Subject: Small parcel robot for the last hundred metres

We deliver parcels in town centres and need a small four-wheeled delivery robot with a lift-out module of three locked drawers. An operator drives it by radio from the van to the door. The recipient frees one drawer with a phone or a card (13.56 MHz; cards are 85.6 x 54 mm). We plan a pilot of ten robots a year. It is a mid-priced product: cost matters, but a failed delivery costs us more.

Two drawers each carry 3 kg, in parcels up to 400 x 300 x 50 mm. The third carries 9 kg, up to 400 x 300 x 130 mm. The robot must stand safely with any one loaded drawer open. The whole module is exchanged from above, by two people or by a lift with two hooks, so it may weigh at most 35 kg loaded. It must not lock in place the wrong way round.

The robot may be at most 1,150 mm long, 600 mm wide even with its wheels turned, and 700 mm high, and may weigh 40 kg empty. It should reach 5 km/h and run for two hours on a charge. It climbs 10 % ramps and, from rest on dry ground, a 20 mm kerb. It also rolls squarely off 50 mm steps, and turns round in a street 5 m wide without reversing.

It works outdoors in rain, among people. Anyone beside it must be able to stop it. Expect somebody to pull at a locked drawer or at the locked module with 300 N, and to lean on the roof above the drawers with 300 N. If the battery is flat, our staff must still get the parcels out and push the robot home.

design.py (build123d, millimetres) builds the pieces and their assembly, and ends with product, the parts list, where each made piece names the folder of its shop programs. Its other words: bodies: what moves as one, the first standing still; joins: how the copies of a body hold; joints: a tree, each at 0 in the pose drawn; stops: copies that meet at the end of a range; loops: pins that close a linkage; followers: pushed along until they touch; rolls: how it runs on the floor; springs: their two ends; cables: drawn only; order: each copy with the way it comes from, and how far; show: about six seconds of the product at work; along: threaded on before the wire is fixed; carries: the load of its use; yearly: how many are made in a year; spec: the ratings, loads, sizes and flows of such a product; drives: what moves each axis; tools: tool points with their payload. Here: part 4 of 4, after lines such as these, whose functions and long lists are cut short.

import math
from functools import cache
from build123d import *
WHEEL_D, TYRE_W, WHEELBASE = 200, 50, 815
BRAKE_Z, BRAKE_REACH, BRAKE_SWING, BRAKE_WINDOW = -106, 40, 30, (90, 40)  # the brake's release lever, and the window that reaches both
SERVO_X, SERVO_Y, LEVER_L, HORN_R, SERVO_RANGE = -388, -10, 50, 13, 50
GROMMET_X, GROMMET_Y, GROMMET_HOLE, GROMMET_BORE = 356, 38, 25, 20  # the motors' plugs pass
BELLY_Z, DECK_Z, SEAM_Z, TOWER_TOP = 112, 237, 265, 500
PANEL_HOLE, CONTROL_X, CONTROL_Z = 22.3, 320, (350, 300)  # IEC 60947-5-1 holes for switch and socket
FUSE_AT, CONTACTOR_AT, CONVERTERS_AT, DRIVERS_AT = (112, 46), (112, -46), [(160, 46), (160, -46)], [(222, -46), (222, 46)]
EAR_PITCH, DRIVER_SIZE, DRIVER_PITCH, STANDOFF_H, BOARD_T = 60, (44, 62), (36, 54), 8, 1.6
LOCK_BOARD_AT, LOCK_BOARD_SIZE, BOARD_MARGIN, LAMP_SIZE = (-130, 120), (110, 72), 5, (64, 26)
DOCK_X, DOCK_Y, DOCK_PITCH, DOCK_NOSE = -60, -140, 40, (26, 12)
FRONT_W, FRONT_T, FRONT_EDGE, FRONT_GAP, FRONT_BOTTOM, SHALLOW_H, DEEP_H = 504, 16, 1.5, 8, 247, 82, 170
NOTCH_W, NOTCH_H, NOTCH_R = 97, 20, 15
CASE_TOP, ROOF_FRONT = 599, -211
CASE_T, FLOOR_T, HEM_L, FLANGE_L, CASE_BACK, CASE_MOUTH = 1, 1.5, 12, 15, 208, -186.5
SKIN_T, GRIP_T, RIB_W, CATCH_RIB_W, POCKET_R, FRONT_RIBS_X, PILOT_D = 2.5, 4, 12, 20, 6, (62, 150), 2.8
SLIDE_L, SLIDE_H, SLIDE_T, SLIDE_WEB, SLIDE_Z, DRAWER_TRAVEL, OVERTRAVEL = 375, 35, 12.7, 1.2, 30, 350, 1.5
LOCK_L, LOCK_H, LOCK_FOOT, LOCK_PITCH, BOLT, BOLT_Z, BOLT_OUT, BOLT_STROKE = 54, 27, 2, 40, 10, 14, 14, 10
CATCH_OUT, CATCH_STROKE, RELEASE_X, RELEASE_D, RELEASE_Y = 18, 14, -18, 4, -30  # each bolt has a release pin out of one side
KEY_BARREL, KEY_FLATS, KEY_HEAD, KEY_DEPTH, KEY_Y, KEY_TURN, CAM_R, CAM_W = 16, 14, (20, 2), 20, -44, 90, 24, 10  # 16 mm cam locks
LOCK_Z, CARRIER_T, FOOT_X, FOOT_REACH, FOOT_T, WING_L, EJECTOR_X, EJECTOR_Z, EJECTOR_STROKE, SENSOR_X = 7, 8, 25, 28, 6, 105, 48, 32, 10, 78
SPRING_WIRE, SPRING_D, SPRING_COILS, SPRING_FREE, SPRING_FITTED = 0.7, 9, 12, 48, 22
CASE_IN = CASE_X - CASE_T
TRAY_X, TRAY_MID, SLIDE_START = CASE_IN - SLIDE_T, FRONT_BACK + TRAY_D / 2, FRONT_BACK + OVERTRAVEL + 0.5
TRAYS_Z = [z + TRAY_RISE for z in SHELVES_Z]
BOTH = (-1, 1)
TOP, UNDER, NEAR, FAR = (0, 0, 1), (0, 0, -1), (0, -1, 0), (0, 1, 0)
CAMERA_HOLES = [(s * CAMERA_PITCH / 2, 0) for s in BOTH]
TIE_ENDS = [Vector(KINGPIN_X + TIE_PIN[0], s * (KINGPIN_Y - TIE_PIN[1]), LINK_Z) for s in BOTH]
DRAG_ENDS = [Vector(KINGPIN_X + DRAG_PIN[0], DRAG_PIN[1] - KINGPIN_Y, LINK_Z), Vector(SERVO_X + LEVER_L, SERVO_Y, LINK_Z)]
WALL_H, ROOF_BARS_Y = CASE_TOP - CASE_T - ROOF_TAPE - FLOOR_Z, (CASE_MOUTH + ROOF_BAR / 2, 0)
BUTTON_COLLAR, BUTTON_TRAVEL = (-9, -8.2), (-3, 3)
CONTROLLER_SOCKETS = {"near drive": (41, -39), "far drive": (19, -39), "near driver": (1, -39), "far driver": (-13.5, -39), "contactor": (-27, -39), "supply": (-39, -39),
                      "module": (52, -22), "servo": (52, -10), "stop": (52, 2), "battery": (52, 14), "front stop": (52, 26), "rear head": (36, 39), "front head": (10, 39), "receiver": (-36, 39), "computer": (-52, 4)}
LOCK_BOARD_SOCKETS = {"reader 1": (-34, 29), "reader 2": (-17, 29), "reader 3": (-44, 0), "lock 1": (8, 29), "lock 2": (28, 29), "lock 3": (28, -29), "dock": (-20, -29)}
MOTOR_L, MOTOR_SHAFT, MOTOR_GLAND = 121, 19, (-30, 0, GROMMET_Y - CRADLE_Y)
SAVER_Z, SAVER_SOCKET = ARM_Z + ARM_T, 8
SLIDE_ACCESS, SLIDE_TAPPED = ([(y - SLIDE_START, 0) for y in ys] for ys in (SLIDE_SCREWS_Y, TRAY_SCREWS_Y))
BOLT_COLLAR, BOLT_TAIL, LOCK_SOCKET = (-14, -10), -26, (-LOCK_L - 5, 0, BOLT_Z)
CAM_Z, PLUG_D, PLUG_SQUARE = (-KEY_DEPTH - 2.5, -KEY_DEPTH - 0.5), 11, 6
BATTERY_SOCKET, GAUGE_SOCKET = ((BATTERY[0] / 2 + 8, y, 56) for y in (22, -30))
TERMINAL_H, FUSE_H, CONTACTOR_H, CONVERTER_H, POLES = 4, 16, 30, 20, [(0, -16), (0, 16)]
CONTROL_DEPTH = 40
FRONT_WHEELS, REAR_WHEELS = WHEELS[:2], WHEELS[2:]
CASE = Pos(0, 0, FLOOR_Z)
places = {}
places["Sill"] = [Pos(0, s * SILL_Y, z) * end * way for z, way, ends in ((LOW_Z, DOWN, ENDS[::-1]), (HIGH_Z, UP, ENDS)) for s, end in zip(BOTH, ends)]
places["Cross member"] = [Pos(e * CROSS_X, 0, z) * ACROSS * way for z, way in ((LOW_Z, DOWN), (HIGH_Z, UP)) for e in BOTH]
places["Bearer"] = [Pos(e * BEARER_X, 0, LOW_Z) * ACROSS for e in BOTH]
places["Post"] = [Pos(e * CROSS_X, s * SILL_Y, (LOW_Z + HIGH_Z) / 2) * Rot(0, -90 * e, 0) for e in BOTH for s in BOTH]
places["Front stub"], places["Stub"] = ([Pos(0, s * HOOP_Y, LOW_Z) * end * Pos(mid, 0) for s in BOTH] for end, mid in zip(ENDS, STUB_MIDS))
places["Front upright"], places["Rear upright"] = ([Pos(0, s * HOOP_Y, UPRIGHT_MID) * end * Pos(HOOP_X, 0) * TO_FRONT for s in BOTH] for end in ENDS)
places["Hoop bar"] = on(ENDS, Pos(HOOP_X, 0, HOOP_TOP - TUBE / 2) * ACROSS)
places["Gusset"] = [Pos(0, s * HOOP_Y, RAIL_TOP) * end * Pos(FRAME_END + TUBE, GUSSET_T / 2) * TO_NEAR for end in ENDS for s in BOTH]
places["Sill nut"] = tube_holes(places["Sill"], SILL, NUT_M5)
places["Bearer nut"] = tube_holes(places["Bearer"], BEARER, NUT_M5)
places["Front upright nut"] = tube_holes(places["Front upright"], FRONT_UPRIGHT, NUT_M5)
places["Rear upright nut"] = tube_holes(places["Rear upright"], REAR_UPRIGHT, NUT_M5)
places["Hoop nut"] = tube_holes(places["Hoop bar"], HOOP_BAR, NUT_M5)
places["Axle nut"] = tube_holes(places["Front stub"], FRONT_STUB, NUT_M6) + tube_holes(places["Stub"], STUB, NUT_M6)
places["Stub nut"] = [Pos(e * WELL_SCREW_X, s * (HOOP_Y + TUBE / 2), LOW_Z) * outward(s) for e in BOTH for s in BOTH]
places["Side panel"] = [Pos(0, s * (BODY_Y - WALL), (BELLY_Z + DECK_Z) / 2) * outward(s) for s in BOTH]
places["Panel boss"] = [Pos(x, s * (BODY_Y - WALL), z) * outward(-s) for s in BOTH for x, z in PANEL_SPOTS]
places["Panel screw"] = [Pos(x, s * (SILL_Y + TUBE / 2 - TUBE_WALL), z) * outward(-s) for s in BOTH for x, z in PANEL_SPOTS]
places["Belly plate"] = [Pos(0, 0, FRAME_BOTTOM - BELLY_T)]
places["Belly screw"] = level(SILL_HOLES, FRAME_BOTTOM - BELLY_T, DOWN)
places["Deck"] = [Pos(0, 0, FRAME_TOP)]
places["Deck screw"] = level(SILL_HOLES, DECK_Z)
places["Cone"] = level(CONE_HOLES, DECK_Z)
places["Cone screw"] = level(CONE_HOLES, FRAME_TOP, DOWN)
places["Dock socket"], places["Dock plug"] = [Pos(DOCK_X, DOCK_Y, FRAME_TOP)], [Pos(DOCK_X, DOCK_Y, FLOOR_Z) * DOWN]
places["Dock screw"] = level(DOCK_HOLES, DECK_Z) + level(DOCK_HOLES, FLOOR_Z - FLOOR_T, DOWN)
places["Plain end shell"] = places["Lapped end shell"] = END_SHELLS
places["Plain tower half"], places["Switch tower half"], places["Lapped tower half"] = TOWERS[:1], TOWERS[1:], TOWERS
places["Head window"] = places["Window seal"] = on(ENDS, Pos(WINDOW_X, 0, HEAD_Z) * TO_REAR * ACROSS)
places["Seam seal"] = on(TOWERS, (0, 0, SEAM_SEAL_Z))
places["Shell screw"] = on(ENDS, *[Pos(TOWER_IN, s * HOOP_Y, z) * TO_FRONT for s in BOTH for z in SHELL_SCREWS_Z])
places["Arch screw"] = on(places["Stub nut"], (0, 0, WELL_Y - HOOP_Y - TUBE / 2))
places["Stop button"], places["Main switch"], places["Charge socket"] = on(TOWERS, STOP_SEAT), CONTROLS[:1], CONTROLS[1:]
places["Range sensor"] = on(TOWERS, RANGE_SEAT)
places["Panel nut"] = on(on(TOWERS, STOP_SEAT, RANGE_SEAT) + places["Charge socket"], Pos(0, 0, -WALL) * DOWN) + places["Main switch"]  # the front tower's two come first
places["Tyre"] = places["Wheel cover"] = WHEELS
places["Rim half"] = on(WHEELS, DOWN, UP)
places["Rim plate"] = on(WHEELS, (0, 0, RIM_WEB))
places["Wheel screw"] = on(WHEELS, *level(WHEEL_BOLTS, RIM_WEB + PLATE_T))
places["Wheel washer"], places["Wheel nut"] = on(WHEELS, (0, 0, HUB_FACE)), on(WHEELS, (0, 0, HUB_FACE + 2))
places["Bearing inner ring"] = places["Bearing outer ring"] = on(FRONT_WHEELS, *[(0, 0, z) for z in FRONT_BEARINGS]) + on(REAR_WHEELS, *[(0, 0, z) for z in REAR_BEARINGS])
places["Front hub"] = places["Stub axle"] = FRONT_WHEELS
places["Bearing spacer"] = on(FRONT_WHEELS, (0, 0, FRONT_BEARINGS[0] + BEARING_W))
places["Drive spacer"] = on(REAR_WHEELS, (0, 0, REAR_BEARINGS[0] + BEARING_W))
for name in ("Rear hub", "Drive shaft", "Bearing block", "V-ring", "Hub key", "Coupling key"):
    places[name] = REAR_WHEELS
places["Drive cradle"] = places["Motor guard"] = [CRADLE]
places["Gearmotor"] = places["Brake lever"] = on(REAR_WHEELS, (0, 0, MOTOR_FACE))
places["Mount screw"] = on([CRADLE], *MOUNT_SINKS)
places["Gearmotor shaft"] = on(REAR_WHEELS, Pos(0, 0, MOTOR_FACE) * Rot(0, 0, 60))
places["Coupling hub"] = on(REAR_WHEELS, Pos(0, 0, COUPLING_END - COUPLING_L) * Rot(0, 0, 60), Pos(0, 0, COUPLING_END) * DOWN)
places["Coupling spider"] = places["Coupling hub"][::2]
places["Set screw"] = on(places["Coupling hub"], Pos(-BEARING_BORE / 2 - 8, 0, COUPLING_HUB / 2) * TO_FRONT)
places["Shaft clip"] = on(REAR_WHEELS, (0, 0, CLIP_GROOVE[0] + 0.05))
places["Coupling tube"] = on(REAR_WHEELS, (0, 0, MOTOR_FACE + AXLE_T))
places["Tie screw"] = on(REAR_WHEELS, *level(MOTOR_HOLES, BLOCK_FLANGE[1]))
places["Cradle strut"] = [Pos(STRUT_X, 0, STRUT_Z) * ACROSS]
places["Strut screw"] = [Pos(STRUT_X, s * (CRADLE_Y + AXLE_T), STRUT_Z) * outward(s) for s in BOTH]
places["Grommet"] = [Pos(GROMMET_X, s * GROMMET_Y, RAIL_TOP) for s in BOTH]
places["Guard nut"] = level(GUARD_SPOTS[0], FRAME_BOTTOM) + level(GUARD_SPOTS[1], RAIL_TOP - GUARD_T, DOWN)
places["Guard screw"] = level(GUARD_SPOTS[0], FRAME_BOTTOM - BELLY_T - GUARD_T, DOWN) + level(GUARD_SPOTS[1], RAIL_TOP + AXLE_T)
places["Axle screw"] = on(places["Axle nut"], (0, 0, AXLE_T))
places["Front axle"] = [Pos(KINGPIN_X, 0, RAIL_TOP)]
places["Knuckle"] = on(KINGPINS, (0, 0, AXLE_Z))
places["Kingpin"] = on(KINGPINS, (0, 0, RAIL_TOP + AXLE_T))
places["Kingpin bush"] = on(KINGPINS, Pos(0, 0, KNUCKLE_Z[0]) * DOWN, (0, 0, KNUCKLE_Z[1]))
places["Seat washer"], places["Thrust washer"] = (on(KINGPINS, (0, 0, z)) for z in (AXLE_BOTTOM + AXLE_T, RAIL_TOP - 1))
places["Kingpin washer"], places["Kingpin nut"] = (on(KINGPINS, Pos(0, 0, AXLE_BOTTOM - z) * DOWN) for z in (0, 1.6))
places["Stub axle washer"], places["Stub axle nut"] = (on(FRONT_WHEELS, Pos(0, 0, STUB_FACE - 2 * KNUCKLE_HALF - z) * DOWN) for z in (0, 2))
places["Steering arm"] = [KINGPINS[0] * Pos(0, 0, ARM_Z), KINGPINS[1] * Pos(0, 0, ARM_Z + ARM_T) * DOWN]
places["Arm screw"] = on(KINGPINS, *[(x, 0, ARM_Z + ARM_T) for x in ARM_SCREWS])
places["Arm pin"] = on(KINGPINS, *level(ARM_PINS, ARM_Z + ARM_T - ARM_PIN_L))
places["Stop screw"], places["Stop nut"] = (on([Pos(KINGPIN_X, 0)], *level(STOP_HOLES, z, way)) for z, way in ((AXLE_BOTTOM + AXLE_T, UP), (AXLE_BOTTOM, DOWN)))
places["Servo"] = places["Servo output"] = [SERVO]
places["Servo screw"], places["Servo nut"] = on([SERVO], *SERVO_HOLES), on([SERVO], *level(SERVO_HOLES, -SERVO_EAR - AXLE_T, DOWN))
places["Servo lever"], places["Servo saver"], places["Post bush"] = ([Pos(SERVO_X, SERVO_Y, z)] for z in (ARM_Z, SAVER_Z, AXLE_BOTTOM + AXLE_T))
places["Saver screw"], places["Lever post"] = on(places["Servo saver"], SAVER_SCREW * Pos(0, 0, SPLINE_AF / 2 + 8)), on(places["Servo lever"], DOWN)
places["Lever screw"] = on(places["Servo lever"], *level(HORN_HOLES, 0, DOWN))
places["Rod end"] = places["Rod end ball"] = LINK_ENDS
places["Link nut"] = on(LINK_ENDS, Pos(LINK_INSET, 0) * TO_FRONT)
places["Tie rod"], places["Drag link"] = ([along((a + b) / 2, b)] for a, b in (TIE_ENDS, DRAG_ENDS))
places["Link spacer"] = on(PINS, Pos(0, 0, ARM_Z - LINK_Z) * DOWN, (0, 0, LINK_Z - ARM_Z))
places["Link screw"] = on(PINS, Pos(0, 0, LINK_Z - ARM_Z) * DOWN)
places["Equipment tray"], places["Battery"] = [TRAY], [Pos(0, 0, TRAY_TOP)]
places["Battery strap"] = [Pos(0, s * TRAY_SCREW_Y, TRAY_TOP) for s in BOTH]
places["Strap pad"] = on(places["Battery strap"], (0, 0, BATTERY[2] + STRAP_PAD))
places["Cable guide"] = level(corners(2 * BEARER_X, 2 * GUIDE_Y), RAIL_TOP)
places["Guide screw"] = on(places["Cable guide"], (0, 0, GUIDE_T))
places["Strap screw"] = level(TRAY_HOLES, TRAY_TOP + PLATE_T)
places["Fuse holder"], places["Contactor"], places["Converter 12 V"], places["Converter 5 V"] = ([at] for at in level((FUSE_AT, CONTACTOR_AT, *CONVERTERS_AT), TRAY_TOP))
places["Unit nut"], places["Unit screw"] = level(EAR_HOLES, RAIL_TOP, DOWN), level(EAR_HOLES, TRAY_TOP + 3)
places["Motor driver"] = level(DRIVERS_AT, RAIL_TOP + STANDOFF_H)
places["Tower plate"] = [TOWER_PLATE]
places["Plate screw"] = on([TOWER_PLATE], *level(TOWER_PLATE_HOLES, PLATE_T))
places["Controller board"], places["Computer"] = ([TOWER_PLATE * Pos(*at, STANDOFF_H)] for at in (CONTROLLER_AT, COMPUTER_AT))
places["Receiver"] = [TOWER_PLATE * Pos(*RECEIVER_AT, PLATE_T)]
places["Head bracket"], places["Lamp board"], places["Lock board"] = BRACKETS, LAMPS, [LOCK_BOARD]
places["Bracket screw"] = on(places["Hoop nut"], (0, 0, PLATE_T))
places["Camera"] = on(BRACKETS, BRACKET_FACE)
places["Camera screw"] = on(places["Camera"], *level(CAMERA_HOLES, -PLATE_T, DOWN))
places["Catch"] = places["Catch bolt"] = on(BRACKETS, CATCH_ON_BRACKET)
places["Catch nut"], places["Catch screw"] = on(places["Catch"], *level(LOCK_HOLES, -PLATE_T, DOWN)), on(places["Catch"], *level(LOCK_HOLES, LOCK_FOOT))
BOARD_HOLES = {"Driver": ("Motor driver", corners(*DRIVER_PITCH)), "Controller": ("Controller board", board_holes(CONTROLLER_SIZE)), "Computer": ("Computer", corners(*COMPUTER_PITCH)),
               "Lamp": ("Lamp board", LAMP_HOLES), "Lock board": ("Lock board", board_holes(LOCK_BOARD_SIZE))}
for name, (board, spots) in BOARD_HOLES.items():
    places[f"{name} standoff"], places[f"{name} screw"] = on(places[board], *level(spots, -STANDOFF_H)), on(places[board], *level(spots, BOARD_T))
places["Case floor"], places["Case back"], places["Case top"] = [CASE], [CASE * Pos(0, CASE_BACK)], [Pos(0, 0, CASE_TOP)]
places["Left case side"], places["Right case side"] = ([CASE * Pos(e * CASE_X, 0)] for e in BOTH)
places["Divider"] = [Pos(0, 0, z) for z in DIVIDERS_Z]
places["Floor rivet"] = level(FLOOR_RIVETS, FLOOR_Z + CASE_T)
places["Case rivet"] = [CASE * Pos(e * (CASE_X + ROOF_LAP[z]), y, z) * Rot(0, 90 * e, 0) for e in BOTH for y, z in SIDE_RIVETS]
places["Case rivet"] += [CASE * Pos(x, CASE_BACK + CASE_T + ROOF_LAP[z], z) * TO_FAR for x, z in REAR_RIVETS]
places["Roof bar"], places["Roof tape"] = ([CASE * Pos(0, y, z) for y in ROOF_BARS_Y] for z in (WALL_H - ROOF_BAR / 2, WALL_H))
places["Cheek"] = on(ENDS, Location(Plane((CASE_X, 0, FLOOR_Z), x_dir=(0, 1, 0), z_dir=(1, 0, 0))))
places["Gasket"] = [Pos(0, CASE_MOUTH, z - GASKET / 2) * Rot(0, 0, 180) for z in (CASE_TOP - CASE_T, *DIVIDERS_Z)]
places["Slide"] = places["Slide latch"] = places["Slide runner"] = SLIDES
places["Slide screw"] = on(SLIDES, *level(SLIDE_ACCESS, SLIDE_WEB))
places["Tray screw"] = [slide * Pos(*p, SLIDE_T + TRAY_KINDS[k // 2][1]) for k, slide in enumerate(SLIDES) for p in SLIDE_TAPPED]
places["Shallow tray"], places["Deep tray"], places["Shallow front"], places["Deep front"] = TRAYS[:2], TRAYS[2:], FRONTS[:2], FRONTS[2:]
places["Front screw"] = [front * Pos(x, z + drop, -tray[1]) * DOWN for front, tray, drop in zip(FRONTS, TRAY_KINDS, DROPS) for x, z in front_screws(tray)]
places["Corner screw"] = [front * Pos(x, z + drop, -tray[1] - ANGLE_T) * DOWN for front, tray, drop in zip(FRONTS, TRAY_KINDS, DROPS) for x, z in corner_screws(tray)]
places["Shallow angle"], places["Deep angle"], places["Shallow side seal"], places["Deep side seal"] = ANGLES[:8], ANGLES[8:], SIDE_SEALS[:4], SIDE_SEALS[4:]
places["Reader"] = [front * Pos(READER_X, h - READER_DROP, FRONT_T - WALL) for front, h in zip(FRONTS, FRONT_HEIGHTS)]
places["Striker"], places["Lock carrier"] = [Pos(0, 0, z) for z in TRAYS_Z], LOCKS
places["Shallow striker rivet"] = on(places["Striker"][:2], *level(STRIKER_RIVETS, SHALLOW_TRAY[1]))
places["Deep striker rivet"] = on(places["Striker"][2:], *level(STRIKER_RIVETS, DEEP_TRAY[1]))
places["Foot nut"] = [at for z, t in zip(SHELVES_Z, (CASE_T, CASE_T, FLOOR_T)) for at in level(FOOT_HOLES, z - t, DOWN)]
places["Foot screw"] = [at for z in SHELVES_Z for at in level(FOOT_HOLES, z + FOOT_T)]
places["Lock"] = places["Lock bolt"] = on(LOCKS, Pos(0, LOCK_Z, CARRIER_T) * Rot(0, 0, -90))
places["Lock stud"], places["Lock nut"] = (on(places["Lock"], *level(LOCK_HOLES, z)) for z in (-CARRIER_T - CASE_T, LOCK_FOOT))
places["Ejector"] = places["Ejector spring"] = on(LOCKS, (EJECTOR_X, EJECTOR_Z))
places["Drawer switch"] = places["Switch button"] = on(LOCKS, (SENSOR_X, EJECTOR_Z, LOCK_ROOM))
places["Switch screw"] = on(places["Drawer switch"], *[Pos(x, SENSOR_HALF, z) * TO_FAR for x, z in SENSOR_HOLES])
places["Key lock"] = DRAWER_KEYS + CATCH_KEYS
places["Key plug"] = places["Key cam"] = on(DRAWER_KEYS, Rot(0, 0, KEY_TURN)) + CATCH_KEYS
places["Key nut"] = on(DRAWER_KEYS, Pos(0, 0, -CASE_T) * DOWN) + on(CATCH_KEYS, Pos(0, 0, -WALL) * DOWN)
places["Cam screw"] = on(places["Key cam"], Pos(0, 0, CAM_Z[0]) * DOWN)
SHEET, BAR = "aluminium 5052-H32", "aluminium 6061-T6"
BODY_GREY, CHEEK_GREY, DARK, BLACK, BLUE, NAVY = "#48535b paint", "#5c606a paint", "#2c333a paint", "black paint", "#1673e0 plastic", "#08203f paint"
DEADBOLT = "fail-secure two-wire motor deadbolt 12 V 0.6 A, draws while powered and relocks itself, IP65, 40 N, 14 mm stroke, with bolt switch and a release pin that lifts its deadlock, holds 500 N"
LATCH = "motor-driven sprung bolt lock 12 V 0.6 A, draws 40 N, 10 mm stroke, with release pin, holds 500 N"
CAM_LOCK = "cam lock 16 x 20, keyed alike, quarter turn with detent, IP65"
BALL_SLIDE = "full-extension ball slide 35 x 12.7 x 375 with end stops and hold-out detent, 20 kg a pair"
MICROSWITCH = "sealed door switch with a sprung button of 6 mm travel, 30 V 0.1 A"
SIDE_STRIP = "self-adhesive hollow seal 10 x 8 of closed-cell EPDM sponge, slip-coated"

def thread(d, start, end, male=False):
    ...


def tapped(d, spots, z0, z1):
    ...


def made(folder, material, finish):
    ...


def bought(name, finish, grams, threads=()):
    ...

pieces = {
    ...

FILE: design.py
    "Lamp standoff": {"bought": "STANDOFF M3x8"},
    "Lamp screw": {"bought": "ISO7380 M3x6"},
    "Camera": bought("USB camera, 160 degrees, 5 V 1 W", "black plastic", 20, tapped(3, CAMERA_HOLES, 0, 6)),
    "Camera screw": {"bought": "ISO7380 M3x6"},
    "Catch": bought(DEADBOLT, "zinc steel", 110),
    "Catch bolt": bought(DEADBOLT, "chrome", 25),
    "Catch nut": {"bought": "CLINCH M4"},
    "Catch screw": {"bought": "ISO7380 M4x8"},
    "Case floor": made("case_floor", SHEET, CHEEK_GREY),

    "Left case side": made("left_case_side", SHEET, DARK),
    "Right case side": made("right_case_side", SHEET, DARK),
    "Case back": made("case_back", SHEET, DARK),
    "Case top": made("case_top", SHEET, DARK),
    "Roof bar": made("roof_bar", BAR, "aluminium"),
    "Roof tape": {**bought("double-sided acrylic foam tape 15 x 1", "grey rubber", 5), "material": "foam"},
    "Divider": made("divider", SHEET, DARK),
    "Floor rivet": {"bought": "RIVET 3x2.5"},
    "Case rivet": {"bought": "RIVET 3x2"},
    "Cheek": made("cheek", "ASA", "#6c6e78 plastic"),
    "Gasket": {**bought("self-adhesive hollow seal 10 x 10 of closed-cell EPDM sponge, 0.02 N a mm", "black rubber", 8), "material": "foam"},
    "Slide": bought(BALL_SLIDE, "zinc steel", 130),
    "Slide latch": bought(BALL_SLIDE, "black plastic", 0.2),
    "Slide runner": bought(BALL_SLIDE, "zinc steel", 130, tapped(4, SLIDE_TAPPED, SLIDE_T, SLIDE_T - 3)),
    "Slide screw": {"bought": "TAPPING 3.5x13"},
    "Tray screw": {"bought": "ISO7380 M4x6"},
    "Shallow tray": made("shallow_tray", SHEET, NAVY),
    "Deep tray": made("deep_tray", SHEET, NAVY),
    "Shallow angle": made("shallow_angle", SHEET, NAVY),
    "Deep angle": made("deep_angle", SHEET, NAVY),
    "Shallow front": made("shallow_front", "ASA", BLUE),
    "Deep front": made("deep_front", "ASA", BLUE),
    "Front screw": {"bought": "TAPPING 3.5x9.5"},
    "Corner screw": {"bought": "TAPPING 3.5x9.5"},
    "Shallow side seal": {**bought(SIDE_STRIP, "black rubber", 1), "material": "foam"},
    "Deep side seal": {**bought(SIDE_STRIP, "black rubber", 2), "material": "foam"},
    "Reader": bought("NFC reader 13.56 MHz, 5 V, with ferrite-backed antenna", "#b02018 plastic", 8),
    "Striker": made("striker", "stainless steel 304", "stainless steel"),
    "Shallow striker rivet": {"bought": "RIVET 3x3"},
    "Deep striker rivet": {"bought": "RIVET 3x3.2"},
    "Lock carrier": made("lock_carrier", "PA12", "black plastic"),
    "Lock": bought(LATCH, "zinc steel", 110),
    "Lock bolt": bought(LATCH, "chrome", 25),
    "Foot nut": {"bought": "CLINCH M4"},
    "Foot screw": {"bought": "ISO7380 M4x10"},
    "Lock stud": {"bought": "STUD M4x18"},
    "Lock nut": {"bought": "ISO10511 M4"},
    "Key lock": bought(CAM_LOCK, "chrome", 14, [thread(KEY_BARREL, (0, 0, 0), (0, 0, -KEY_DEPTH), male=True)]),
    "Key plug": bought(CAM_LOCK, "chrome", 12, tapped(4, [(0, 0)], CAM_Z[0] + 0.3, CAM_Z[0] + 8)),
    "Key nut": bought("lock nut M16 x 1", "zinc steel", 3, tapped(KEY_BARREL, [(0, 0)], 0, 3)),
    "Key cam": bought("straight cam 24 mm for a 6 mm square", "zinc steel", 4),
    "Cam screw": {"bought": "ISO7380 M4x6"},
    "Ejector": made("ejector", "acetal (POM)", "white plastic"),
    "Ejector spring": made("ejector_spring", "stainless steel 304", "stainless steel"),
    "Drawer switch": bought(MICROSWITCH, "black plastic", 3),
    "Switch button": bought(MICROSWITCH, "red plastic", 0.1),
    "Switch screw": {"bought": "TAPPING 2.2x13"},
    "Lock board": made("lock_board", "FR4", "green plastic"),
    "Lock board standoff": {"bought": "STANDOFF M3x8"},
    "Lock board screw": {"bought": "ISO7380 M3x6"},
}


def every(*names):
    return [f"{name}-{k + 1}" for name in names for k in range(len(places[name]))]


def share(k, n, *names):
    """The k-th of n equal shares of each piece's copies, from 0."""
    return [copy for name in names for size in [len(places[name]) // n] for copy in every(name)[k * size:(k + 1) * size]]


def place_of(copy):
    name, _, number = copy.rpartition("-")
    return places[name][int(number) - 1]


def spot(copy, *point):
    """Where a point of that copy lies in the product."""
    return (place_of(copy) * Pos(*point or (0, 0, 0))).position


def way_of(copy, *direction):
    return [round(v, 6) for v in spot(copy, *direction or (0, 0, 1)) - spot(copy)]


def dealt(parts, hosts, kind):
    """Joins the parts to the hosts, an equal number to each."""
    return [[part, hosts[k * len(hosts) // len(parts)], kind] for k, part in enumerate(parts)]


SIDES = ("near", "far")
TRAY_COPIES, FRONT_COPIES, STRIKER_RIVET_COPIES = every("Shallow tray", "Deep tray"), every("Shallow front", "Deep front"), every("Shallow striker rivet", "Deep striker rivet")
STUBS, UPRIGHTS = every("Front stub", "Stub"), every("Front upright", "Rear upright")
ANGLE_COPIES, SIDE_SEAL_COPIES = every("Shallow angle", "Deep angle"), every("Shallow side seal", "Deep side seal")
PIN_PARTS = [share(k, 4, "Rod end ball", "Link spacer", "Link screw") for k in range(4)]
WHEEL_PARTS = [share(k, 4, "Tyre", "Rim half", "Rim plate", "Wheel cover", "Wheel screw") for k in range(4)]

bodies = {"frame": ["Sill-1"]}
for k, side in enumerate(SIDES):
    bodies[f"{side} knuckle"] = (share(k, 2, "Knuckle", "Kingpin bush", "Stub axle", "Stub axle washer", "Stub axle nut", "Steering arm", "Arm screw", "Arm pin", "Bearing spacer")
                                 + share(k, 4, "Bearing inner ring", "Wheel washer", "Wheel nut") + PIN_PARTS[k] + (PIN_PARTS[2] if side == "near" else []))
    bodies[f"front {side} wheel"] = WHEEL_PARTS[k] + share(k, 2, "Front hub") + share(k, 4, "Bearing outer ring")
    bodies[f"rear {side} wheel"] = (WHEEL_PARTS[k + 2] + share(k + 2, 4, "Bearing inner ring", "Wheel washer", "Wheel nut")
                                    + share(k, 2, "Rear hub", "Drive shaft", "Drive spacer", "V-ring", "Hub key", "Coupling key", "Shaft clip", "Coupling hub", "Coupling spider", "Set screw", "Gearmotor shaft"))
    bodies[f"{side} brake lever"] = share(k, 2, "Brake lever")
bodies["servo lever"] = every("Servo output", "Servo saver", "Saver screw", "Servo lever", "Lever screw", "Lever post") + PIN_PARTS[3]
bodies["tie rod"] = ["Tie rod-1", *share(0, 2, "Rod end", "Link nut")]
bodies["drag link"] = ["Drag link-1", *share(1, 2, "Rod end", "Link nut")]
bodies["module"] = share(1, 2, "Dock screw") + every("Key lock")[:3] + every("Key nut")[:3] + every(
    "Case floor", "Left case side", "Right case side", "Case back", "Case top", "Roof bar", "Roof tape", "Divider", "Floor rivet", "Case rivet", "Cheek", "Gasket", "Slide", "Slide latch", "Slide screw", "Dock plug",
    "Lock carrier", "Foot nut", "Foot screw", "Lock", "Lock stud", "Lock nut", "Ejector spring", "Drawer switch", "Switch screw", "Lock board", "Lock board standoff", "Lock board screw")
DRAWERS = ("top", "middle", "bottom")
for k, drawer in enumerate(DRAWERS):
    bodies[f"{drawer} drawer"] = [TRAY_COPIES[k], FRONT_COPIES[k], *STRIKER_RIVET_COPIES[4 * k:4 * k + 4], *ANGLE_COPIES[4 * k:4 * k + 4], *SIDE_SEAL_COPIES[2 * k:2 * k + 2],
                                  *share(k, 3, "Slide runner", "Tray screw", "Front screw", "Corner screw", "Reader", "Striker")]
    bodies[f"{drawer} bolt"], bodies[f"{drawer} ejector"], bodies[f"{drawer} button"] = (share(k, 3, name) for name in ("Lock bolt", "Ejector", "Switch button"))
CATCHES = ("front catch", "rear catch")
for k, catch in enumerate(CATCHES):
    bodies[catch] = share(k, 2, "Catch bolt")
KEYS = [f"{name} key" for name in DRAWERS + CATCHES]
for k, key in enumerate(KEYS):
    bodies[key] = share(k, 5, "Key plug", "Key cam", "Cam screw")

joins = [
    # TIG fillet welds
    *[[f"Cross member-{2 * row + e}", f"Sill-{2 * row + s}", "weld"] for row in (0, 1) for e in (1, 2) for s in (1, 2)],
    *[[bearer, f"Sill-{s}", "weld"] for bearer in every("Bearer") for s in (1, 2)],
    *[[post, f"Sill-{2 * row + k % 2 + 1}", "weld"] for k, post in enumerate(every("Post")) for row in (0, 1)],
    *dealt(STUBS, share(0, 2, "Cross member"), "weld"), *dealt(UPRIGHTS, STUBS, "weld"),
    *dealt(UPRIGHTS, share(1, 2, "Cross member"), "weld"), *dealt(UPRIGHTS, every("Hoop bar"), "weld"),
    *dealt(every("Gusset"), STUBS, "weld"), *dealt(every("Gusset"), UPRIGHTS, "weld"),
    # Spot welds
    *dealt(ANGLE_COPIES, TRAY_COPIES, "weld"),
    *[join for nuts, tube in (("Sill nut", "Sill"), ("Bearer nut", "Bearer"), ("Front upright nut", "Front upright"), ("Rear upright nut", "Rear upright"), ("Hoop nut", "Hoop bar"))
      for join in dealt(every(nuts), every(tube), "crimp")],
    *dealt(every("Stub nut"), STUBS, "crimp"), *dealt(every("Axle nut"), STUBS, "crimp"),
    *[join for part, host in (("Unit nut", "Equipment tray"), ("Driver standoff", "Equipment tray"), ("Controller standoff", "Tower plate"), ("Computer standoff", "Tower plate"), ("Lamp standoff", "Head bracket"),
                              ("Catch nut", "Head bracket"), ("Lock stud", "Case back"), ("Lock board standoff", "Case back"), ("Grommet", "Drive cradle"),
                              ("Kingpin bush", "Knuckle"), ("Post bush", "Front axle"), ("Arm pin", "Knuckle"), ("Arm pin", "Steering arm"), ("V-ring", "Rear hub"))
      for join in dealt(every(part), every(host), "press")],
    *dealt(every("Guard nut"), every("Belly plate", "Motor guard"), "press"), *dealt(every("Foot nut"), every("Divider", "Case floor"), "press"),
    *dealt(share(0, 2, "Bearing outer ring"), every("Front hub"), "press"), *dealt(share(1, 2, "Bearing inner ring"), every("Drive shaft"), "press"),
    *dealt(every("Wheel cover"), every("Rim half")[1::2], "snap"), *dealt(every("Shaft clip"), every("Drive shaft"), "snap"),
    # Retaining compound
    *dealt(share(1, 2, "Bearing outer ring"), every("Bearing block"), "glue"), *dealt(every("Coupling tube"), every("Bearing block"), "glue"),
    # The bosses are bonded with methacrylate; the rest is self-adhesive or on foam tape
    *dealt(every("Panel boss"), every("Side panel"), "glue"), *dealt(every("Reader"), FRONT_COPIES, "glue"), *dealt(every("Strap pad"), every("Battery strap"), "glue"),
    *dealt(every("Gasket"), ["Roof bar-1", *every("Divider")], "glue"), *dealt(SIDE_SEAL_COPIES, FRONT_COPIES, "glue"), *dealt(every("Seam seal"), every("Lapped tower half"), "glue"),
    *dealt(every("Roof tape"), every("Roof bar"), "glue"), *dealt(every("Roof tape"), every("Case top"), "glue"), ["Receiver-1", "Tower plate-1", "glue"],
]


def joint(name, kind, base, moves, at, axis, **more):
    return {"name": name, "type": kind, "on": base, "moves": moves, "at": list(at), "axis": list(axis), **more}


joints = [
    joint("steering", "hinge", "frame", "servo lever", spot("Servo lever-1"), TOP, range=[-SERVO_RANGE, SERVO_RANGE]),
    joint("drag link", "hinge", "servo lever", "drag link", DRAG_ENDS[1], TOP),
    joint("near kingpin", "hinge", "frame", "near knuckle", spot("Knuckle-1"), TOP),
    joint("tie rod", "hinge", "near knuckle", "tie rod", TIE_ENDS[0], TOP),
    joint("far kingpin", "hinge", "frame", "far knuckle", spot("Knuckle-2"), TOP),
    *[joint(f"front {side} wheel", "hinge", f"{side} knuckle", f"front {side} wheel", FRONT_WHEELS[k].position, NEAR) for k, side in enumerate(SIDES)],
    *[joint(f"rear {side} wheel", "hinge", "frame", f"rear {side} wheel", REAR_WHEELS[k].position, NEAR) for k, side in enumerate(SIDES)],
    *[joint(catch, "slide", "frame", catch, spot(copy, 0, 0, BOLT_Z), way_of(copy, -1, 0, 0), range=[0, CATCH_STROKE]) for catch, copy in zip(CATCHES, every("Catch bolt"))],
    # Two hands or a lift's hooks take the module by the holds in its cheeks.
    joint("module lift", "slide", "frame", "module", CASE.position, TOP, range=[0, TOWER_TOP - DECK_Z + 2], loose=True, after=dict.fromkeys(CATCHES, CATCH_STROKE)),
]
stops = [{"joint": catch, "at": at, "between": share(k, 2, "Catch bolt", "Catch")} for k, catch in enumerate(CATCHES) for at in (0, CATCH_STROKE)]
for k, side in enumerate(SIDES):
    lever, pair = f"{side} brake lever", share(k, 2, "Brake lever", "Gearmotor")
    joints += [joint(lever, "hinge", "frame", lever, spot(pair[0], 0, 0, BRAKE_Z), way_of(pair[0]), range=[0, BRAKE_SWING], holds_by=pair)]
    stops += [{"joint": lever, "at": at, "between": pair} for at in (0, BRAKE_SWING)]
# Without power, a key draws each bolt by its release pin.
for k, (base, sense, drawn) in enumerate([*[("module", -1, {f"{drawer} lock": BOLT_STROKE}) for drawer in DRAWERS], *[("frame", 1, {catch: CATCH_STROKE}) for catch in CATCHES]]):
    pair = share(k, 5, "Key plug", "Key lock")
    joints += [joint(KEYS[k], "hinge", base, KEYS[k], spot(pair[0], 0, 0, -KEY_DEPTH / 2), way_of(pair[0], 0, 0, sense), range=[0, KEY_TURN], after=drawn, holds_by=pair)]
    stops += [{"joint": KEYS[k], "at": at, "between": pair} for at in (0, KEY_TURN)]
for k, drawer in enumerate(DRAWERS):
    joints += [
        joint(f"{drawer} lock", "slide", "module", f"{drawer} bolt", spot(f"Lock bolt-{k + 1}", 0, 0, BOLT_Z), TOP, range=[0, BOLT_STROKE]),
        joint(f"{drawer} drawer", "slide", "module", f"{drawer} drawer", spot(TRAY_COPIES[k], 0, 0, SLIDE_Z), NEAR, range=[-OVERTRAVEL, DRAWER_TRAVEL],
              after={f"{drawer} lock": BOLT_STROKE}, holds_by=share(k, 3, "Lock bolt", "Striker")),
        joint(f"{drawer} ejector", "slide", "module", f"{drawer} ejector", spot(f"Ejector-{k + 1}", 0, 0, SPRING_FITTED), NEAR, range=[-2, EJECTOR_STROKE]),
        joint(f"{drawer} button", "slide", "module", f"{drawer} button", spot(f"Switch button-{k + 1}", 0, 0, -4.5), NEAR, range=list(BUTTON_TRAVEL)),
    ]
    stops += [{"joint": f"{drawer} lock", "at": at, "between": share(k, 3, "Lock bolt", "Lock")} for at in (0, BOLT_STROKE)]
    stops += [{"joint": f"{drawer} drawer", "at": at, "between": [f"Slide runner-{2 * k + 1}", f"{stop}-{2 * k + 1}"]} for at, stop in ((-OVERTRAVEL, "Slide"), (DRAWER_TRAVEL, "Slide latch"))]


# ---------------------------------------------------------------- cables
# Supply rails
#   24 V, 30 A: battery, fuse, main switch; it feeds both converters and the contactor. The charge socket goes to the battery's own fused charge port.
#   24 V switched, 30 A: from the contactor to both motor drivers (11.5 A each at peak) and to the servo (3 A). All single 24 V leads are 2.5 mm2.
#   12 V, 5 A: from its converter to the controller board's 4 A fuse. Three resettable fuses there feed brakes and contactor coil (1.5 A), lamps, catches and range sensors (2 A), and the dock (1.5 A).
#   The dock is dead until its trailing pin is grounded by a seated module. The lock board draws one lock at a time, and none while another drawer is open.
#   5 V, 5 A: from its converter to the computer, which feeds both cameras over USB. The controller's own 5 V feeds encoders and receiver, the lock board's regulator the readers.
# What hangs where
#   gearmotors: a two-core lead to each motor driver; brake and encoder share a six-core lead to the controller's "near drive" and "far drive"
#   motor drivers: PWM and direction from "near driver" and "far driver"; servo: its pulse from "servo"; receiver: "receiver"; computer: "computer"
#   battery: its gauge on "battery" gives charge, current and temperature, and so tells of a flat pack in time, and of a charger that is plugged in
#   stop buttons: on "front stop" and "stop", in series with each other, the contactor's coil and both brakes, so that either cuts all three drives and the brakes fall in
#   range sensors: with the catches; the controller keeps to a speed from which the robot can stop in the gap that they see
#   catches, their bolt switches and lamps: "front head" and "rear head"; the robot drives only when the module is seated and both bolts are home
#   locks and their switches: the lock board's "lock 1" to "lock 3"; readers: its "reader 1" to "reader 3"
# Power runs along the far side of the beam, signals along the near side. The body is drained, not sealed: battery and converters are sealed units, and the boards are lacquered.
RED_WIRE, BLACK_WIRE, GREY_WIRE = "red rubber", "black rubber", "grey rubber"
BEND, LANE_X, LANE_Y, LANE_PITCH, GATE_X = 3.3, 190, 108, 6, 245


def run(body, d, *points):
    """The points of a cable that is tied to one body, with each corner rounded."""
    points = [Vector(p) for p in points]
    ways = [(b - a).normalized() for a, b in zip(points, points[1:])]
    out = [(points[0], ways[0])]
    for corner, a, b in zip(points[1:], ways, ways[1:]):
        back = BEND * d * math.tan(math.radians(a.get_angle(b)) / 2)
        out += [(corner - a * back, a), (corner + b * back, b)]
    return [[body, list(p), list(way)] for p, way in [*out, (points[-1], ways[-1])]]


def cable(d, finish, *points, body="frame"):
    return {"d": d, "finish": finish, "through": run(body, d, *points)}


def moved(p, x=None, y=None, z=None):
    return Vector(p.X if x is None else x, p.Y if y is None else y, p.Z if z is None else z)


def down_to(end, z):
    return [moved(end, z=z), end]


def hop(a, b, z):
    return [a, moved(a, z=z), *down_to(b, z)]


def from_tower(start, x, z):
    """Out of a socket on the tower plate, down the front tower and into the beam."""
    return [start, moved(start, x=x), moved(start, x=x, z=z), moved(start, x=-GATE_X, z=z)]


def lane(k, z, end=LANE_X):
    """Past the battery: on the near side for k < 0, on the far side for k > 0."""
    y = math.copysign(LANE_Y, k) + k * LANE_PITCH
    return [Vector(-LANE_X, y, z), Vector(end, y, z)]


def poles(copy, height):
    return [spot(copy, *p, height + TERMINAL_H) for p in POLES]


SOCKET = {name: spot("Controller board-1", *at, BOARD_T) for name, at in CONTROLLER_SOCKETS.items()}
LOCK_SOCKETS = {name: spot("Lock board-1", *at, BOARD_T) for name, at in LOCK_BOARD_SOCKETS.items()}
PLUS, MINUS, CHARGE = (spot("Battery-1", *BATTERY_SOCKET) - (0, y, 0) for y in (-3, 7, 17))
GAUGE = spot("Battery-1", *GAUGE_SOCKET)
(FUSE_IN, FUSE_OUT), (SWITCHED, LIVE) = poles("Fuse holder-1", FUSE_H), poles("Contactor-1", CONTACTOR_H)
(IN_12, OUT_12), (OUT_5, IN_5) = poles("Converter 12 V-1", CONVERTER_H), poles("Converter 5 V-1", CONVERTER_H)
COIL, SERVO_SOCKET = spot("Contactor-1", 0, 0, CONTACTOR_H + TERMINAL_H), spot("Servo-1", 0, 38, 35)
FRONT_STOP, STOP, MAIN, INLET = (spot(copy, 0, 0, -CONTROL_DEPTH) for copy in every("Stop button", "Main switch", "Charge socket"))
CATCH_SOCKETS, CAMERAS = [spot(copy, *LOCK_SOCKET) for copy in every("Catch")], [spot(copy, 0, -15, 3.5) for copy in every("Camera")]
USB, SIDEWAYS, LENGTHWAYS = [spot("Computer-1", x, 52.5, 8) for x in (0, 18)], Vector(0, 2.5, 0), Vector(2.5, 0, 0)

cables = [
    cable(4, RED_WIRE, PLUS, *down_to(moved(FUSE_IN, y=PLUS.Y + 2), PLUS.Z)),
    cable(4, RED_WIRE, FUSE_OUT, moved(FUSE_OUT, z=180), (GATE_X, 90, 180), (MAIN.X, 90, 180), moved(MAIN, y=90) + (0, 0, 4), MAIN + (0, 0, 4)),
    cable(4, RED_WIRE, MAIN - (0, 0, 4), moved(MAIN, y=80) - (0, 0, 4), (MAIN.X, 80, 206), (GATE_X, 80, 206), *down_to(LIVE, 206)),
    cable(4, BLACK_WIRE, CHARGE, moved(CHARGE, x=INLET.X), moved(INLET, y=CHARGE.Y), INLET),
    *[cable(4, RED_WIRE, *hop(LIVE, end + SIDEWAYS, 190)) for end in (IN_12, IN_5)],
    *[cable(4, BLACK_WIRE, MINUS, moved(MINUS, x=95), *down_to(end - SIDEWAYS, MINUS.Z)) for end in (IN_12, IN_5)],
    cable(5, BLACK_WIRE, *from_tower(SOCKET["supply"], -335, 186), *lane(1, 186, OUT_12.X), *down_to(OUT_12, 186)),
    cable(4, BLACK_WIRE, *from_tower(spot("Computer-1", 0, -27, 5), -340, 208), *lane(2, 208, OUT_5.X), *down_to(OUT_5, 208)),
    cable(4, RED_WIRE, *down_to(SERVO_SOCKET + SIDEWAYS, 198)[::-1], moved(SERVO_SOCKET, x=-GATE_X, z=198), *lane(3, 198, 90), *down_to(SWITCHED, 198)),
    cable(4, BLACK_WIRE, MINUS, moved(MINUS, x=97), *lane(4, MINUS.Z, 97)[::-1], moved(SERVO_SOCKET, x=-GATE_X, z=MINUS.Z), *down_to(SERVO_SOCKET + LENGTHWAYS, MINUS.Z)),
    cable(3, GREY_WIRE, *from_tower(SOCKET["servo"], -355, 215)[:3], *down_to(SERVO_SOCKET - SIDEWAYS, 215)),
    cable(3, GREY_WIRE, *from_tower(SOCKET["contactor"], -335, 195), *lane(-1, 195, COIL.X), *down_to(COIL, 195)),
    cable(4, GREY_WIRE, *from_tower(SOCKET["module"], -345, 204), (-LANE_X, DOCK_Y, 204), *down_to(spot("Dock socket-1", 0, 0, -5), 204)),
    cable(3, GREY_WIRE, *from_tower(SOCKET["stop"], -363, 172), *lane(-6, 172), (GATE_X + 10, -90, 172), (CONTROL_X, -90, 172), (CONTROL_X, -90, 410), *down_to(STOP, 410)),
    cable(3, GREY_WIRE, SOCKET["front stop"], moved(SOCKET["front stop"], x=FRONT_STOP.X), *down_to(FRONT_STOP, 400)),
    cable(3, GREY_WIRE, *from_tower(SOCKET["battery"], -350, 203), *lane(-3, 203, 92), moved(GAUGE, x=92), GAUGE),
    cable(2, GREY_WIRE, SOCKET["receiver"], moved(SOCKET["receiver"], x=-345), moved(spot("Receiver-1"), x=-345), spot("Receiver-1", 0, 0, 12)),
    cable(2, GREY_WIRE, SOCKET["computer"], moved(SOCKET["computer"], x=-332), moved(spot("Computer-1", 22, 0, 0), x=-332), spot("Computer-1", 22, 0, BOARD_T)),
    cable(3, GREY_WIRE, SOCKET["front head"], moved(SOCKET["front head"], x=-365), (-365, -84, 400), moved(CATCH_SOCKETS[0], x=-365, y=-84), moved(CATCH_SOCKETS[0], x=-365), CATCH_SOCKETS[0]),
    cable(3, GREY_WIRE, *from_tower(SOCKET["rear head"], -371, 209), *lane(-7, 209), (GATE_X, -95, 209), (365, -95, 209), moved(CATCH_SOCKETS[1], x=365, y=-95), moved(CATCH_SOCKETS[1], x=365), CATCH_SOCKETS[1]),
    cable(3, BLACK_WIRE, CAMERAS[0], moved(CAMERAS[0], z=400), moved(CAMERAS[0], x=-360, z=400), moved(USB[0], x=-360, z=425), *down_to(USB[0], 425)),
    cable(3, BLACK_WIRE, USB[1], moved(USB[1], z=415), (-380, -98, 415), (-380, -98, 180), (-GATE_X, -98, 180), *lane(-8, 180), (GATE_X + 10, -98, 180), (340, -98, 180), *down_to(CAMERAS[1], 180)),
]
for k, side in enumerate(SIDES):
    terminals = [spot(f"Motor driver-{k + 1}", x, 24.5, 12) for x in (-8, -3, 5)]
    gland, z = spot(f"Gearmotor-{k + 1}", *MOTOR_GLAND), 186 + 6 * k
    power, signal = gland - SIDEWAYS, gland + SIDEWAYS
    cables += [cable(4, RED_WIRE, *hop(SWITCHED, terminals[0], 200)), cable(4, BLACK_WIRE, MINUS, moved(MINUS, x=100), *down_to(terminals[1], MINUS.Z)),
               cable(4.5, BLACK_WIRE, *hop(terminals[2], moved(power, x=GROMMET_X), 178), power),
               cable(4, GREY_WIRE, *from_tower(SOCKET[f"{side} drive"], -335, z), *lane(k - 5, z), moved(signal, x=GATE_X + 10, z=z), *down_to(moved(signal, x=GROMMET_X), z), signal),
               cable(3, GREY_WIRE, *from_tower(SOCKET[f"{side} driver"], -335, z - 12), *lane(-2 - k, z - 12, DRIVERS_AT[k][0]), *down_to(spot(f"Motor driver-{k + 1}", 0, -25, 9), z - 12))]
for k, lamp in enumerate(every("Lamp board")):
    start, end, x = CATCH_SOCKETS[k // 2], spot(lamp, 0, -LAMP_SIZE[1] / 2, BOARD_T + 1), BOTH[k // 2] * 378
    cables += [cable(2, GREY_WIRE, start, moved(start, x=x), moved(start, x=x, y=end.Y), moved(end, x=x, z=405), *down_to(end, 405))]
for k, sensor in enumerate(every("Range sensor")):
    start, end, x = CATCH_SOCKETS[k], spot(sensor, 0, 0, -CONTROL_DEPTH), BOTH[k] * 371.5
    cables += [cable(2, GREY_WIRE, start, moved(start, x=x), moved(start, x=x, y=84), moved(end, x=x, y=84), moved(end, x=BOTH[k] * 350), end)]

# In the module the leads run behind the trays, and rise through the dividers' open corners.
DUCT_Y, RISER_X, LOOP_X, LOOP_Z, RIBBON = CASE_BACK - CARRIER_T - BOLT_Z, CASE_IN - 36, (5 - CASE_IN, -2.2 - TRAY_X), (50, 60), 0.5
plug, dock = spot("Dock plug-1", 0, -8, -3), LOCK_SOCKETS["dock"]
cables += [cable(3, GREY_WIRE, plug, moved(plug, y=-100), moved(dock, y=0, z=plug.Z), moved(dock, y=DUCT_Y, z=plug.Z), moved(dock, y=DUCT_Y), dock, body="module")]
for k, drawer in enumerate(DRAWERS):
    start, ribbon = LOCK_SOCKETS[f"lock {k + 1}"], LOCK_SOCKETS[f"reader {k + 1}"]
    for end, x in ((spot(f"Lock-{k + 1}", LOCK_SOCKET[0] + 2.5, -4, BOLT_Z), 4 * k - RISER_X - 8 if k < 2 else -130), (spot(f"Drawer switch-{k + 1}", 6, 0, -22), RISER_X + 8 - 4 * k if k < 2 else 120)):
        cables += [cable(2.5, GREY_WIRE, start, moved(start, y=DUCT_Y), moved(start, x=x, y=DUCT_Y), moved(end, x=x, y=DUCT_Y), end, body="module")]
    # A flat cable rolls in a loop beside each tray, above its slide. Its fixed end is taped to the wall at half depth.
    (low, high), reader, bight = (TRAYS_Z[k] + z for z in LOOP_Z), spot(f"Reader-{k + 1}", -18, 0, -4), DUCT_Y - 15
    fixed = run("module", RIBBON, ribbon, moved(ribbon, y=DUCT_Y + 6), moved(ribbon, x=LOOP_X[0], y=DUCT_Y + 6), (LOOP_X[0], DUCT_Y + 6, low), (LOOP_X[0], TRAY_MID, low),
                (LOOP_X[1], TRAY_MID, low), (LOOP_X[1], bight, low))
    moving = run(f"{drawer} drawer", RIBBON, (LOOP_X[1], bight, high), (LOOP_X[1], reader.Y, high), moved(reader, z=high) - LENGTHWAYS, reader - LENGTHWAYS, reader)
    cables += [{"d": RIBBON, "finish": "white plastic", "through": fixed + moving}]


# ---------------------------------------------------------------- order of assembly
def put(copies, way=TOP, travel=60, **more):
    return {"put": list(copies), "from": list(way), "travel": travel, **more}


def fit(copies, travel=25, sense=1):
    """Steps that bring each copy in along its own z."""
    ways = {copy: tuple(sense * v for v in way_of(copy)) for copy in copies}
    return [put([copy for copy in copies if ways[copy] == way], way, travel) for way in dict.fromkeys(ways.values())]


def group(name, first, *steps):
    return {"group": name, "steps": [{"put": list(first)}, *steps]}


def key_lock(k):
    """The lock from outside, then its nut, cam and screw from inside."""
    return [*fit(share(k, 5, "Key lock", "Key plug"), 30), *fit(share(k, 5, "Key nut")), *fit(share(k, 5, "Key cam"), 10, -1), *fit(share(k, 5, "Cam screw"), 10)]


def board_on(name, k=0, n=1):
    """Standoffs pressed in from behind the sheet, then the board and its screws."""
    return [*fit(share(k, n, f"{name} standoff"), 12, -1), *fit(share(k, n, BOARD_HOLES[name][0])), *fit(share(k, n, f"{name} screw"), 10)]


# Every screw that goes into a metal thread and has no locknut is set with medium threadlocker. Rivet holes are run through with a 3.1 drill as the case is built.
OUT, AHEAD, BEHIND = (NEAR, FAR), (-1, 0, 0), (1, 0, 0)
ENDWARD = (AHEAD, BEHIND)
order = [{"put": share(0, 2, "Sill")}, put(share(0, 2, "Cross member") + every("Bearer")), put(every("Post")), put(share(1, 2, "Sill")), put(share(1, 2, "Cross member")),
         *[put(STUBS[2 * k:2 * k + 2], ENDWARD[k]) for k in (0, 1)], *[put(UPRIGHTS[2 * k:2 * k + 2], ENDWARD[k], 120) for k in (0, 1)], put(every("Hoop bar")),
         *[put(share(k, 2, "Gusset"), ENDWARD[k]) for k in (0, 1)],
         *fit(every("Sill nut", "Bearer nut", "Front upright nut", "Rear upright nut", "Hoop nut", "Stub nut", "Axle nut"), 20)]
for k, side in enumerate(SIDES):
    order += [group(f"{side} panel", share(k, 2, "Side panel"), *fit(share(k, 2, "Panel boss"))), put([f"@{side} panel"], OUT[k])]
order += [*fit(every("Panel screw"), 35), group("belly", ["Belly plate-1"], *fit(share(0, 2, "Guard nut"))), put(["@belly"], UNDER), *fit(every("Belly screw"))]

drive, steering = [*fit(every("Grommet"))], [*fit(every("Stop screw", "Post bush"), 15), *fit(every("Stop nut"))]
for k, side in enumerate(SIDES):
    out, inward = OUT[k], OUT[1 - k]
    inner, outer = every("Bearing inner ring"), every("Bearing outer ring")
    motor_hub, shaft_hub = share(k, 2, "Coupling hub")
    order += [group(f"{side} bearing unit", share(k, 2, "Drive shaft"), put([inner[2 * k + 5], outer[2 * k + 5]], inward), put(share(k, 2, "Drive spacer"), inward), put(share(k, 2, "Bearing block"), inward),
                    put([inner[2 * k + 4], outer[2 * k + 4]], inward), put(share(k, 2, "Shaft clip"), AHEAD, 40), put(share(k, 2, "Coupling key"), BEHIND, 40), put([shaft_hub], inward),
                    *fit([f"Set screw-{2 * k + 2}"], 15), put(share(k, 2, "Coupling tube"), inward)),
              group(f"{side} knuckle", share(k, 2, "Knuckle"), *fit(share(k, 2, "Kingpin bush")), put(share(k, 2, "Stub axle"), out), *fit(share(k, 2, "Stub axle washer")), *fit(share(k, 2, "Stub axle nut")),
                    put(share(k, 2, "Steering arm")), *fit(share(k, 2, "Arm pin")), *fit(share(k, 2, "Arm screw")))]
    drive += [{"put": share(k, 2, "Gearmotor", "Gearmotor shaft", "Brake lever"), "path": [list(Vector(inward) * (MOTOR_SHAFT + 1.5)), [0, 0, -80]]}, *fit(share(k, 2, "Mount screw")),
              put([motor_hub], out), *fit([f"Set screw-{2 * k + 1}"], 15), put(share(k, 2, "Coupling spider"), out), put([f"@{side} bearing unit"], out), *fit(share(k, 2, "Tie screw"), 70)]
    steering += [put([f"@{side} knuckle"], out, 80), put(share(k, 2, "Seat washer", "Thrust washer"), out, 30), *fit(share(k, 2, "Kingpin"), 90), *fit(share(k, 2, "Kingpin washer")), *fit(share(k, 2, "Kingpin nut"))]
order += [group("lever", ["Servo lever-1"], put(["Servo saver-1"]), *fit(every("Lever screw")))]
steering += [put(every("Servo", "Servo output")), *fit(every("Servo screw")), *fit(every("Servo nut"), 15), {"put": ["@lever"], "path": [[0, 0, -SAVER_SOCKET - 1], [90, 0, 0]]},
             *fit(every("Saver screw"), 15), *fit(every("Lever post"), 50), put(every("Link spacer")[::2], UNDER, 40)]
for k, link in enumerate(("Tie rod-1", "Drag link-1")):
    ends = [share(2 * k + e, 4, "Rod end", "Rod end ball", "Link nut") for e in (0, 1)]
    order += [step for end in ends for step in [group(f"eye {end[0]}", end[:2], put(end[2:], way_of(end[0], 1, 0, 0), 30))]]
    order += [group(f"link {k + 1}", [link], *[put([f"@eye {end[0]}"], way_of(end[0], -1, 0, 0), 25) for end in ends])]
    steering += [put([f"@link {k + 1}"], UNDER)]
steering += [put(every("Link spacer")[1::2], UNDER, 40), *fit(every("Link screw"), 40)]
order += [group("drive", ["Drive cradle-1"], *drive, put(["Cradle strut-1"], UNDER), *fit(every("Strut screw"))), put(["@drive"], BEHIND, 140), group("steering", ["Front axle-1"], *steering), put(["@steering"], AHEAD, 160), *fit(every("Axle screw")),
          group("guard", ["Motor guard-1"], *fit(share(1, 2, "Guard nut"), 10)), put(["@guard"], UNDER, 90), *fit(every("Guard screw")),
          group("power", ["Equipment tray-1"], *fit(every("Unit nut")), *board_on("Driver"), put(every("Fuse holder", "Contactor", "Converter 12 V", "Converter 5 V")), *fit(every("Unit screw"))),
          put(["@power"], TOP, 120), put(["Battery-1"], TOP, 120), put(every("Cable guide"), TOP, 120), *fit(every("Guide screw")),
          *[step for k in (0, 1) for step in (group(f"strap {k + 1}", share(k, 2, "Battery strap"), put(share(k, 2, "Strap pad"), UNDER, 90)), put([f"@strap {k + 1}"], TOP, 120))], *fit(every("Strap screw")),
          group("control", ["Tower plate-1"], *board_on("Controller"), *board_on("Computer"), *fit(["Receiver-1"])), put(["@control"], AHEAD), *fit(every("Plate screw"))]
for k in (0, 1):
    order += [group(f"head {k + 1}", share(k, 2, "Head bracket"), *fit(share(k, 2, "Catch nut")), *board_on("Lamp", k, 2), *fit(share(k, 2, "Camera")), *fit(share(k, 2, "Camera screw"), 10),
                    put(share(k, 2, "Catch", "Catch bolt")), *fit(share(k, 2, "Catch screw"))), put([f"@head {k + 1}"])]
order += [*fit(every("Bracket screw")), group("front half", ["Plain tower half-1"], *key_lock(3), put(["Stop button-1"]), put(["Range sensor-1"], AHEAD), *fit(every("Panel nut")[:2], 45)),
          group("switches", ["Switch tower half-1"], *key_lock(4), put(["Stop button-2"]), put(["Range sensor-2"], BEHIND), put(["Charge socket-1"], FAR), put(["Main switch-1"], NEAR), *fit(every("Panel nut")[2:], 45))]
for k, (tower, plain, lapped) in enumerate((("@front half", NEAR, FAR), ("@switches", FAR, NEAR))):
    order += [group(f"window {k + 1}", share(k, 2, "Head window"), {"put": share(k, 2, "Window seal"), "in_place": "wound"}),
              group(f"lapped half {k + 1}", share(k, 2, "Lapped tower half"), put(share(k, 2, "Seam seal"))),
              put(share(k, 2, "Plain end shell"), plain, 260), put(share(k, 2, "Lapped end shell"), lapped, 260), put([tower], plain, 260),
              put([f"@window {k + 1}"], lapped, 420), put([f"@lapped half {k + 1}"], lapped, 260)]
CATCHES_DRAWN = {copy: list(Vector(way) * CATCH_STROKE) for copy, way in zip(every("Catch bolt"), ENDWARD)}
order += [*fit(every("Shell screw", "Arch screw"), 30), group("deck", ["Deck-1"], put(every("Cone")), *fit(every("Cone screw")), put(["Dock socket-1"], UNDER), *fit(share(0, 2, "Dock screw"))),
          put(["@deck"], TOP, 280, aside=CATCHES_DRAWN), *fit(every("Deck screw"))]
for k, hub in enumerate(every("Front hub", "Rear hub")):
    out, inward = OUT[k % 2], OUT[1 - k % 2]
    core = ([put([inner[2 * k], outer[2 * k]], inward), put(share(k, 2, "Bearing spacer"), out), put([inner[2 * k + 1], outer[2 * k + 1]], out)] if k < 2 else [put(share(k - 2, 2, "V-ring"), inward)])
    order += [group(f"wheel {k + 1}", [hub], *core, put([f"Rim half-{2 * k + 1}"], out), put(share(k, 4, "Tyre"), out), put([f"Rim half-{2 * k + 2}"], out),
                    put(share(k, 4, "Rim plate"), out), *fit(share(k, 4, "Wheel screw"))),
              *([put(share(k - 2, 2, "Hub key"), BEHIND, 20)] if k >= 2 else []), put([f"@wheel {k + 1}"], out, 70)]
order += [*fit(every("Wheel washer")), *fit(every("Wheel nut")), *fit(every("Wheel cover"), 30)]

levels, drawers = [], []
for k, (drawer, shelf) in enumerate(zip(DRAWERS, every("Divider", "Case floor"))):
    order += [group(f"{drawer} shelf", [shelf], *fit(share(k, 3, "Foot nut"))),
              group(f"{drawer} carrier", share(k, 3, "Lock carrier"), put(share(k, 3, "Drawer switch", "Switch button")), *fit(share(k, 3, "Switch screw"))),
              group(f"{drawer} front", [FRONT_COPIES[k]], put(share(k, 3, "Reader"), FAR), *[put([seal], way, 20) for seal, way in zip(SIDE_SEAL_COPIES[2 * k:], ENDWARD)]),
              group(f"{drawer} drawer", [TRAY_COPIES[k]], *[{"put": [angle], "path": [way_of(angle, 8, 8, 0), [0, 0, DEEP_H]]} for angle in ANGLE_COPIES[4 * k:4 * k + 4]],
                    put(share(k, 3, "Striker"), UNDER), *fit(STRIKER_RIVET_COPIES[4 * k:4 * k + 4]), put([f"@{drawer} front"], NEAR), *fit(share(k, 3, "Front screw", "Corner screw")),
                    *fit(share(k, 3, "Slide runner"), 30, -1), *fit(share(k, 3, "Tray screw")))]
    levels[:0] = [*([put([f"@{drawer} shelf"], TOP, 200)] if k < 2 else []), *key_lock(k), *fit(share(k, 3, "Ejector spring"), 30), *fit(share(k, 3, "Ejector"), 45), put([f"@{drawer} carrier"], NEAR),
                  *fit(share(k, 3, "Foot screw")), {"put": share(k, 3, "Lock", "Lock bolt"), "path": [[0, -10, 0], [0, 0, 70]]}, *fit(share(k, 3, "Lock nut"))]
    drawers += [{"put": share(2 * k + e, 6, "Slide", "Slide latch"), "path": [list(Vector(ENDWARD[1 - e]) * 20), [0, -420, 0]]} for e in (0, 1)]
    drawers += [*fit(share(k, 3, "Slide screw")), put([f"@{drawer} drawer"], NEAR, 420, aside={f"Lock bolt-{k + 1}": [0, 0, BOLT_STROKE], **{latch: way_of(latch, 0, -7, 0) for latch in share(k, 3, "Slide latch")}})]
order += [group("case back", ["Case back-1"], *fit(every("Lock stud"), 25, -1), *board_on("Lock board")),
          group("roof", ["Case top-1"], put(every("Roof tape"), UNDER), put(every("Roof bar"), UNDER)),
          group("module", ["@bottom shelf"], put(["Dock plug-1"]), *fit(share(1, 2, "Dock screw")), put(every("Left case side", "Right case side")),
                put(["@case back"], FAR), *fit(every("Floor rivet"), 10), *levels, put(["@roof"]), *fit(every("Case rivet"), 10), put(every("Gasket"), NEAR, 30), *fit(every("Cheek")), *drawers),
          put(["@module"], TOP, 280, aside=CATCHES_DRAWN)]

product = {
    "name": "Parcel robot with drawer module",
    "yearly": 10,
    "pieces": pieces,
    "bodies": bodies,
    "joins": joins,
    "joints": joints,
    "stops": stops,
    "loops": [{"between": ["drag link", "near knuckle"], "at": list(DRAG_ENDS[0]), "axis": TOP}, {"between": ["tie rod", "far knuckle"], "at": list(TIE_ENDS[1]), "axis": TOP}],
    "followers": [{"joint": f"{drawer} {name}", "between": [f"{piece}-{k + 1}", TRAY_COPIES[k]], "toward": 1}
                  for k, drawer in enumerate(DRAWERS) for name, piece in (("ejector", "Ejector"), ("button", "Switch button"))],
    "springs": [{"copy": copy, "from": ["module", list(spot(copy))], "to": [f"{drawer} ejector", list(spot(copy, 0, 0, SPRING_FITTED))]} for drawer, copy in zip(DRAWERS, every("Ejector spring"))],
    "rolls": {"along": AHEAD, "wheels": [[f"{end} {side} wheel", f"Tyre-{2 * e + k + 1}"] for e, end in enumerate(("front", "rear")) for k, side in enumerate(SIDES)]},
    "drives": [*[{"joint": f"rear {side} wheel", "by": share(k, 2, "Gearmotor", "Gearmotor shaft"), "rated": 4.8, "peak": 10.5, "speed": 954, "brake": True} for k, side in enumerate(SIDES)],
               {"joint": "steering", "by": every("Servo", "Servo output"), "rated": 6, "peak": 10, "speed": 100},
               *[{"joint": f"{drawer} lock", "by": share(k, 3, "Lock", "Lock bolt"), "rated": 40, "peak": 50, "speed": 50} for k, drawer in enumerate(DRAWERS)],
               *[{"joint": catch, "by": share(k, 2, "Catch", "Catch bolt"), "rated": 40, "peak": 50, "speed": 50} for k, catch in enumerate(CATCHES)]],
    "tools": [{"on": copy, "at": list(spot(copy, 0, 0, SLIDE_Z)), "payload_kg": kg} for copy, kg in zip(TRAY_COPIES, (3, 3, 9))],
    "carries": [{"on": [copy], "newtons": 10 * kg} for copy, kg in zip(TRAY_COPIES, (3, 3, 9))],
    "cables": cables,
    "order": order,
    "show": [{"move": move, "seconds": seconds} for move, seconds in (
        ({"roll": 500}, 0.9), ({"steering": 45}, 0.3), ({"steering": -45}, 0.4), ({"steering": 0}, 0.3),
        *[step for drawer in DRAWERS for step in (({f"{drawer} lock": BOLT_STROKE}, 0.1), ({f"{drawer} drawer": 300}, 0.45), ({f"{drawer} drawer": 0}, 0.35), ({f"{drawer} lock": 0}, 0.1))],
        ({"roll": 0}, 0.8), (dict.fromkeys(CATCHES, CATCH_STROKE), 0.1), ({"module lift": TOWER_TOP - DECK_Z}, 0.6), ({"module lift": 0}, 0.6), (dict.fromkeys(CATCHES, 0), 0.1))],
    "spec": {"size": [WHEELBASE + WHEEL_D, None, CASE_TOP], "grams": 30000, "volts": 24, "watts": 80, "run_hours": 2,
             "loads": [{"on": "Shallow front-1", "newtons": 300, "way": NEAR, "at": list(spot("Shallow front-1", 0, NOTCH_H + 5, FRONT_T - GRIP_T))},
                       {"on": "Case top-1", "newtons": 300, "way": UNDER, "at": [0, ROOF_BARS_Y[0], CASE_TOP]}]},
}
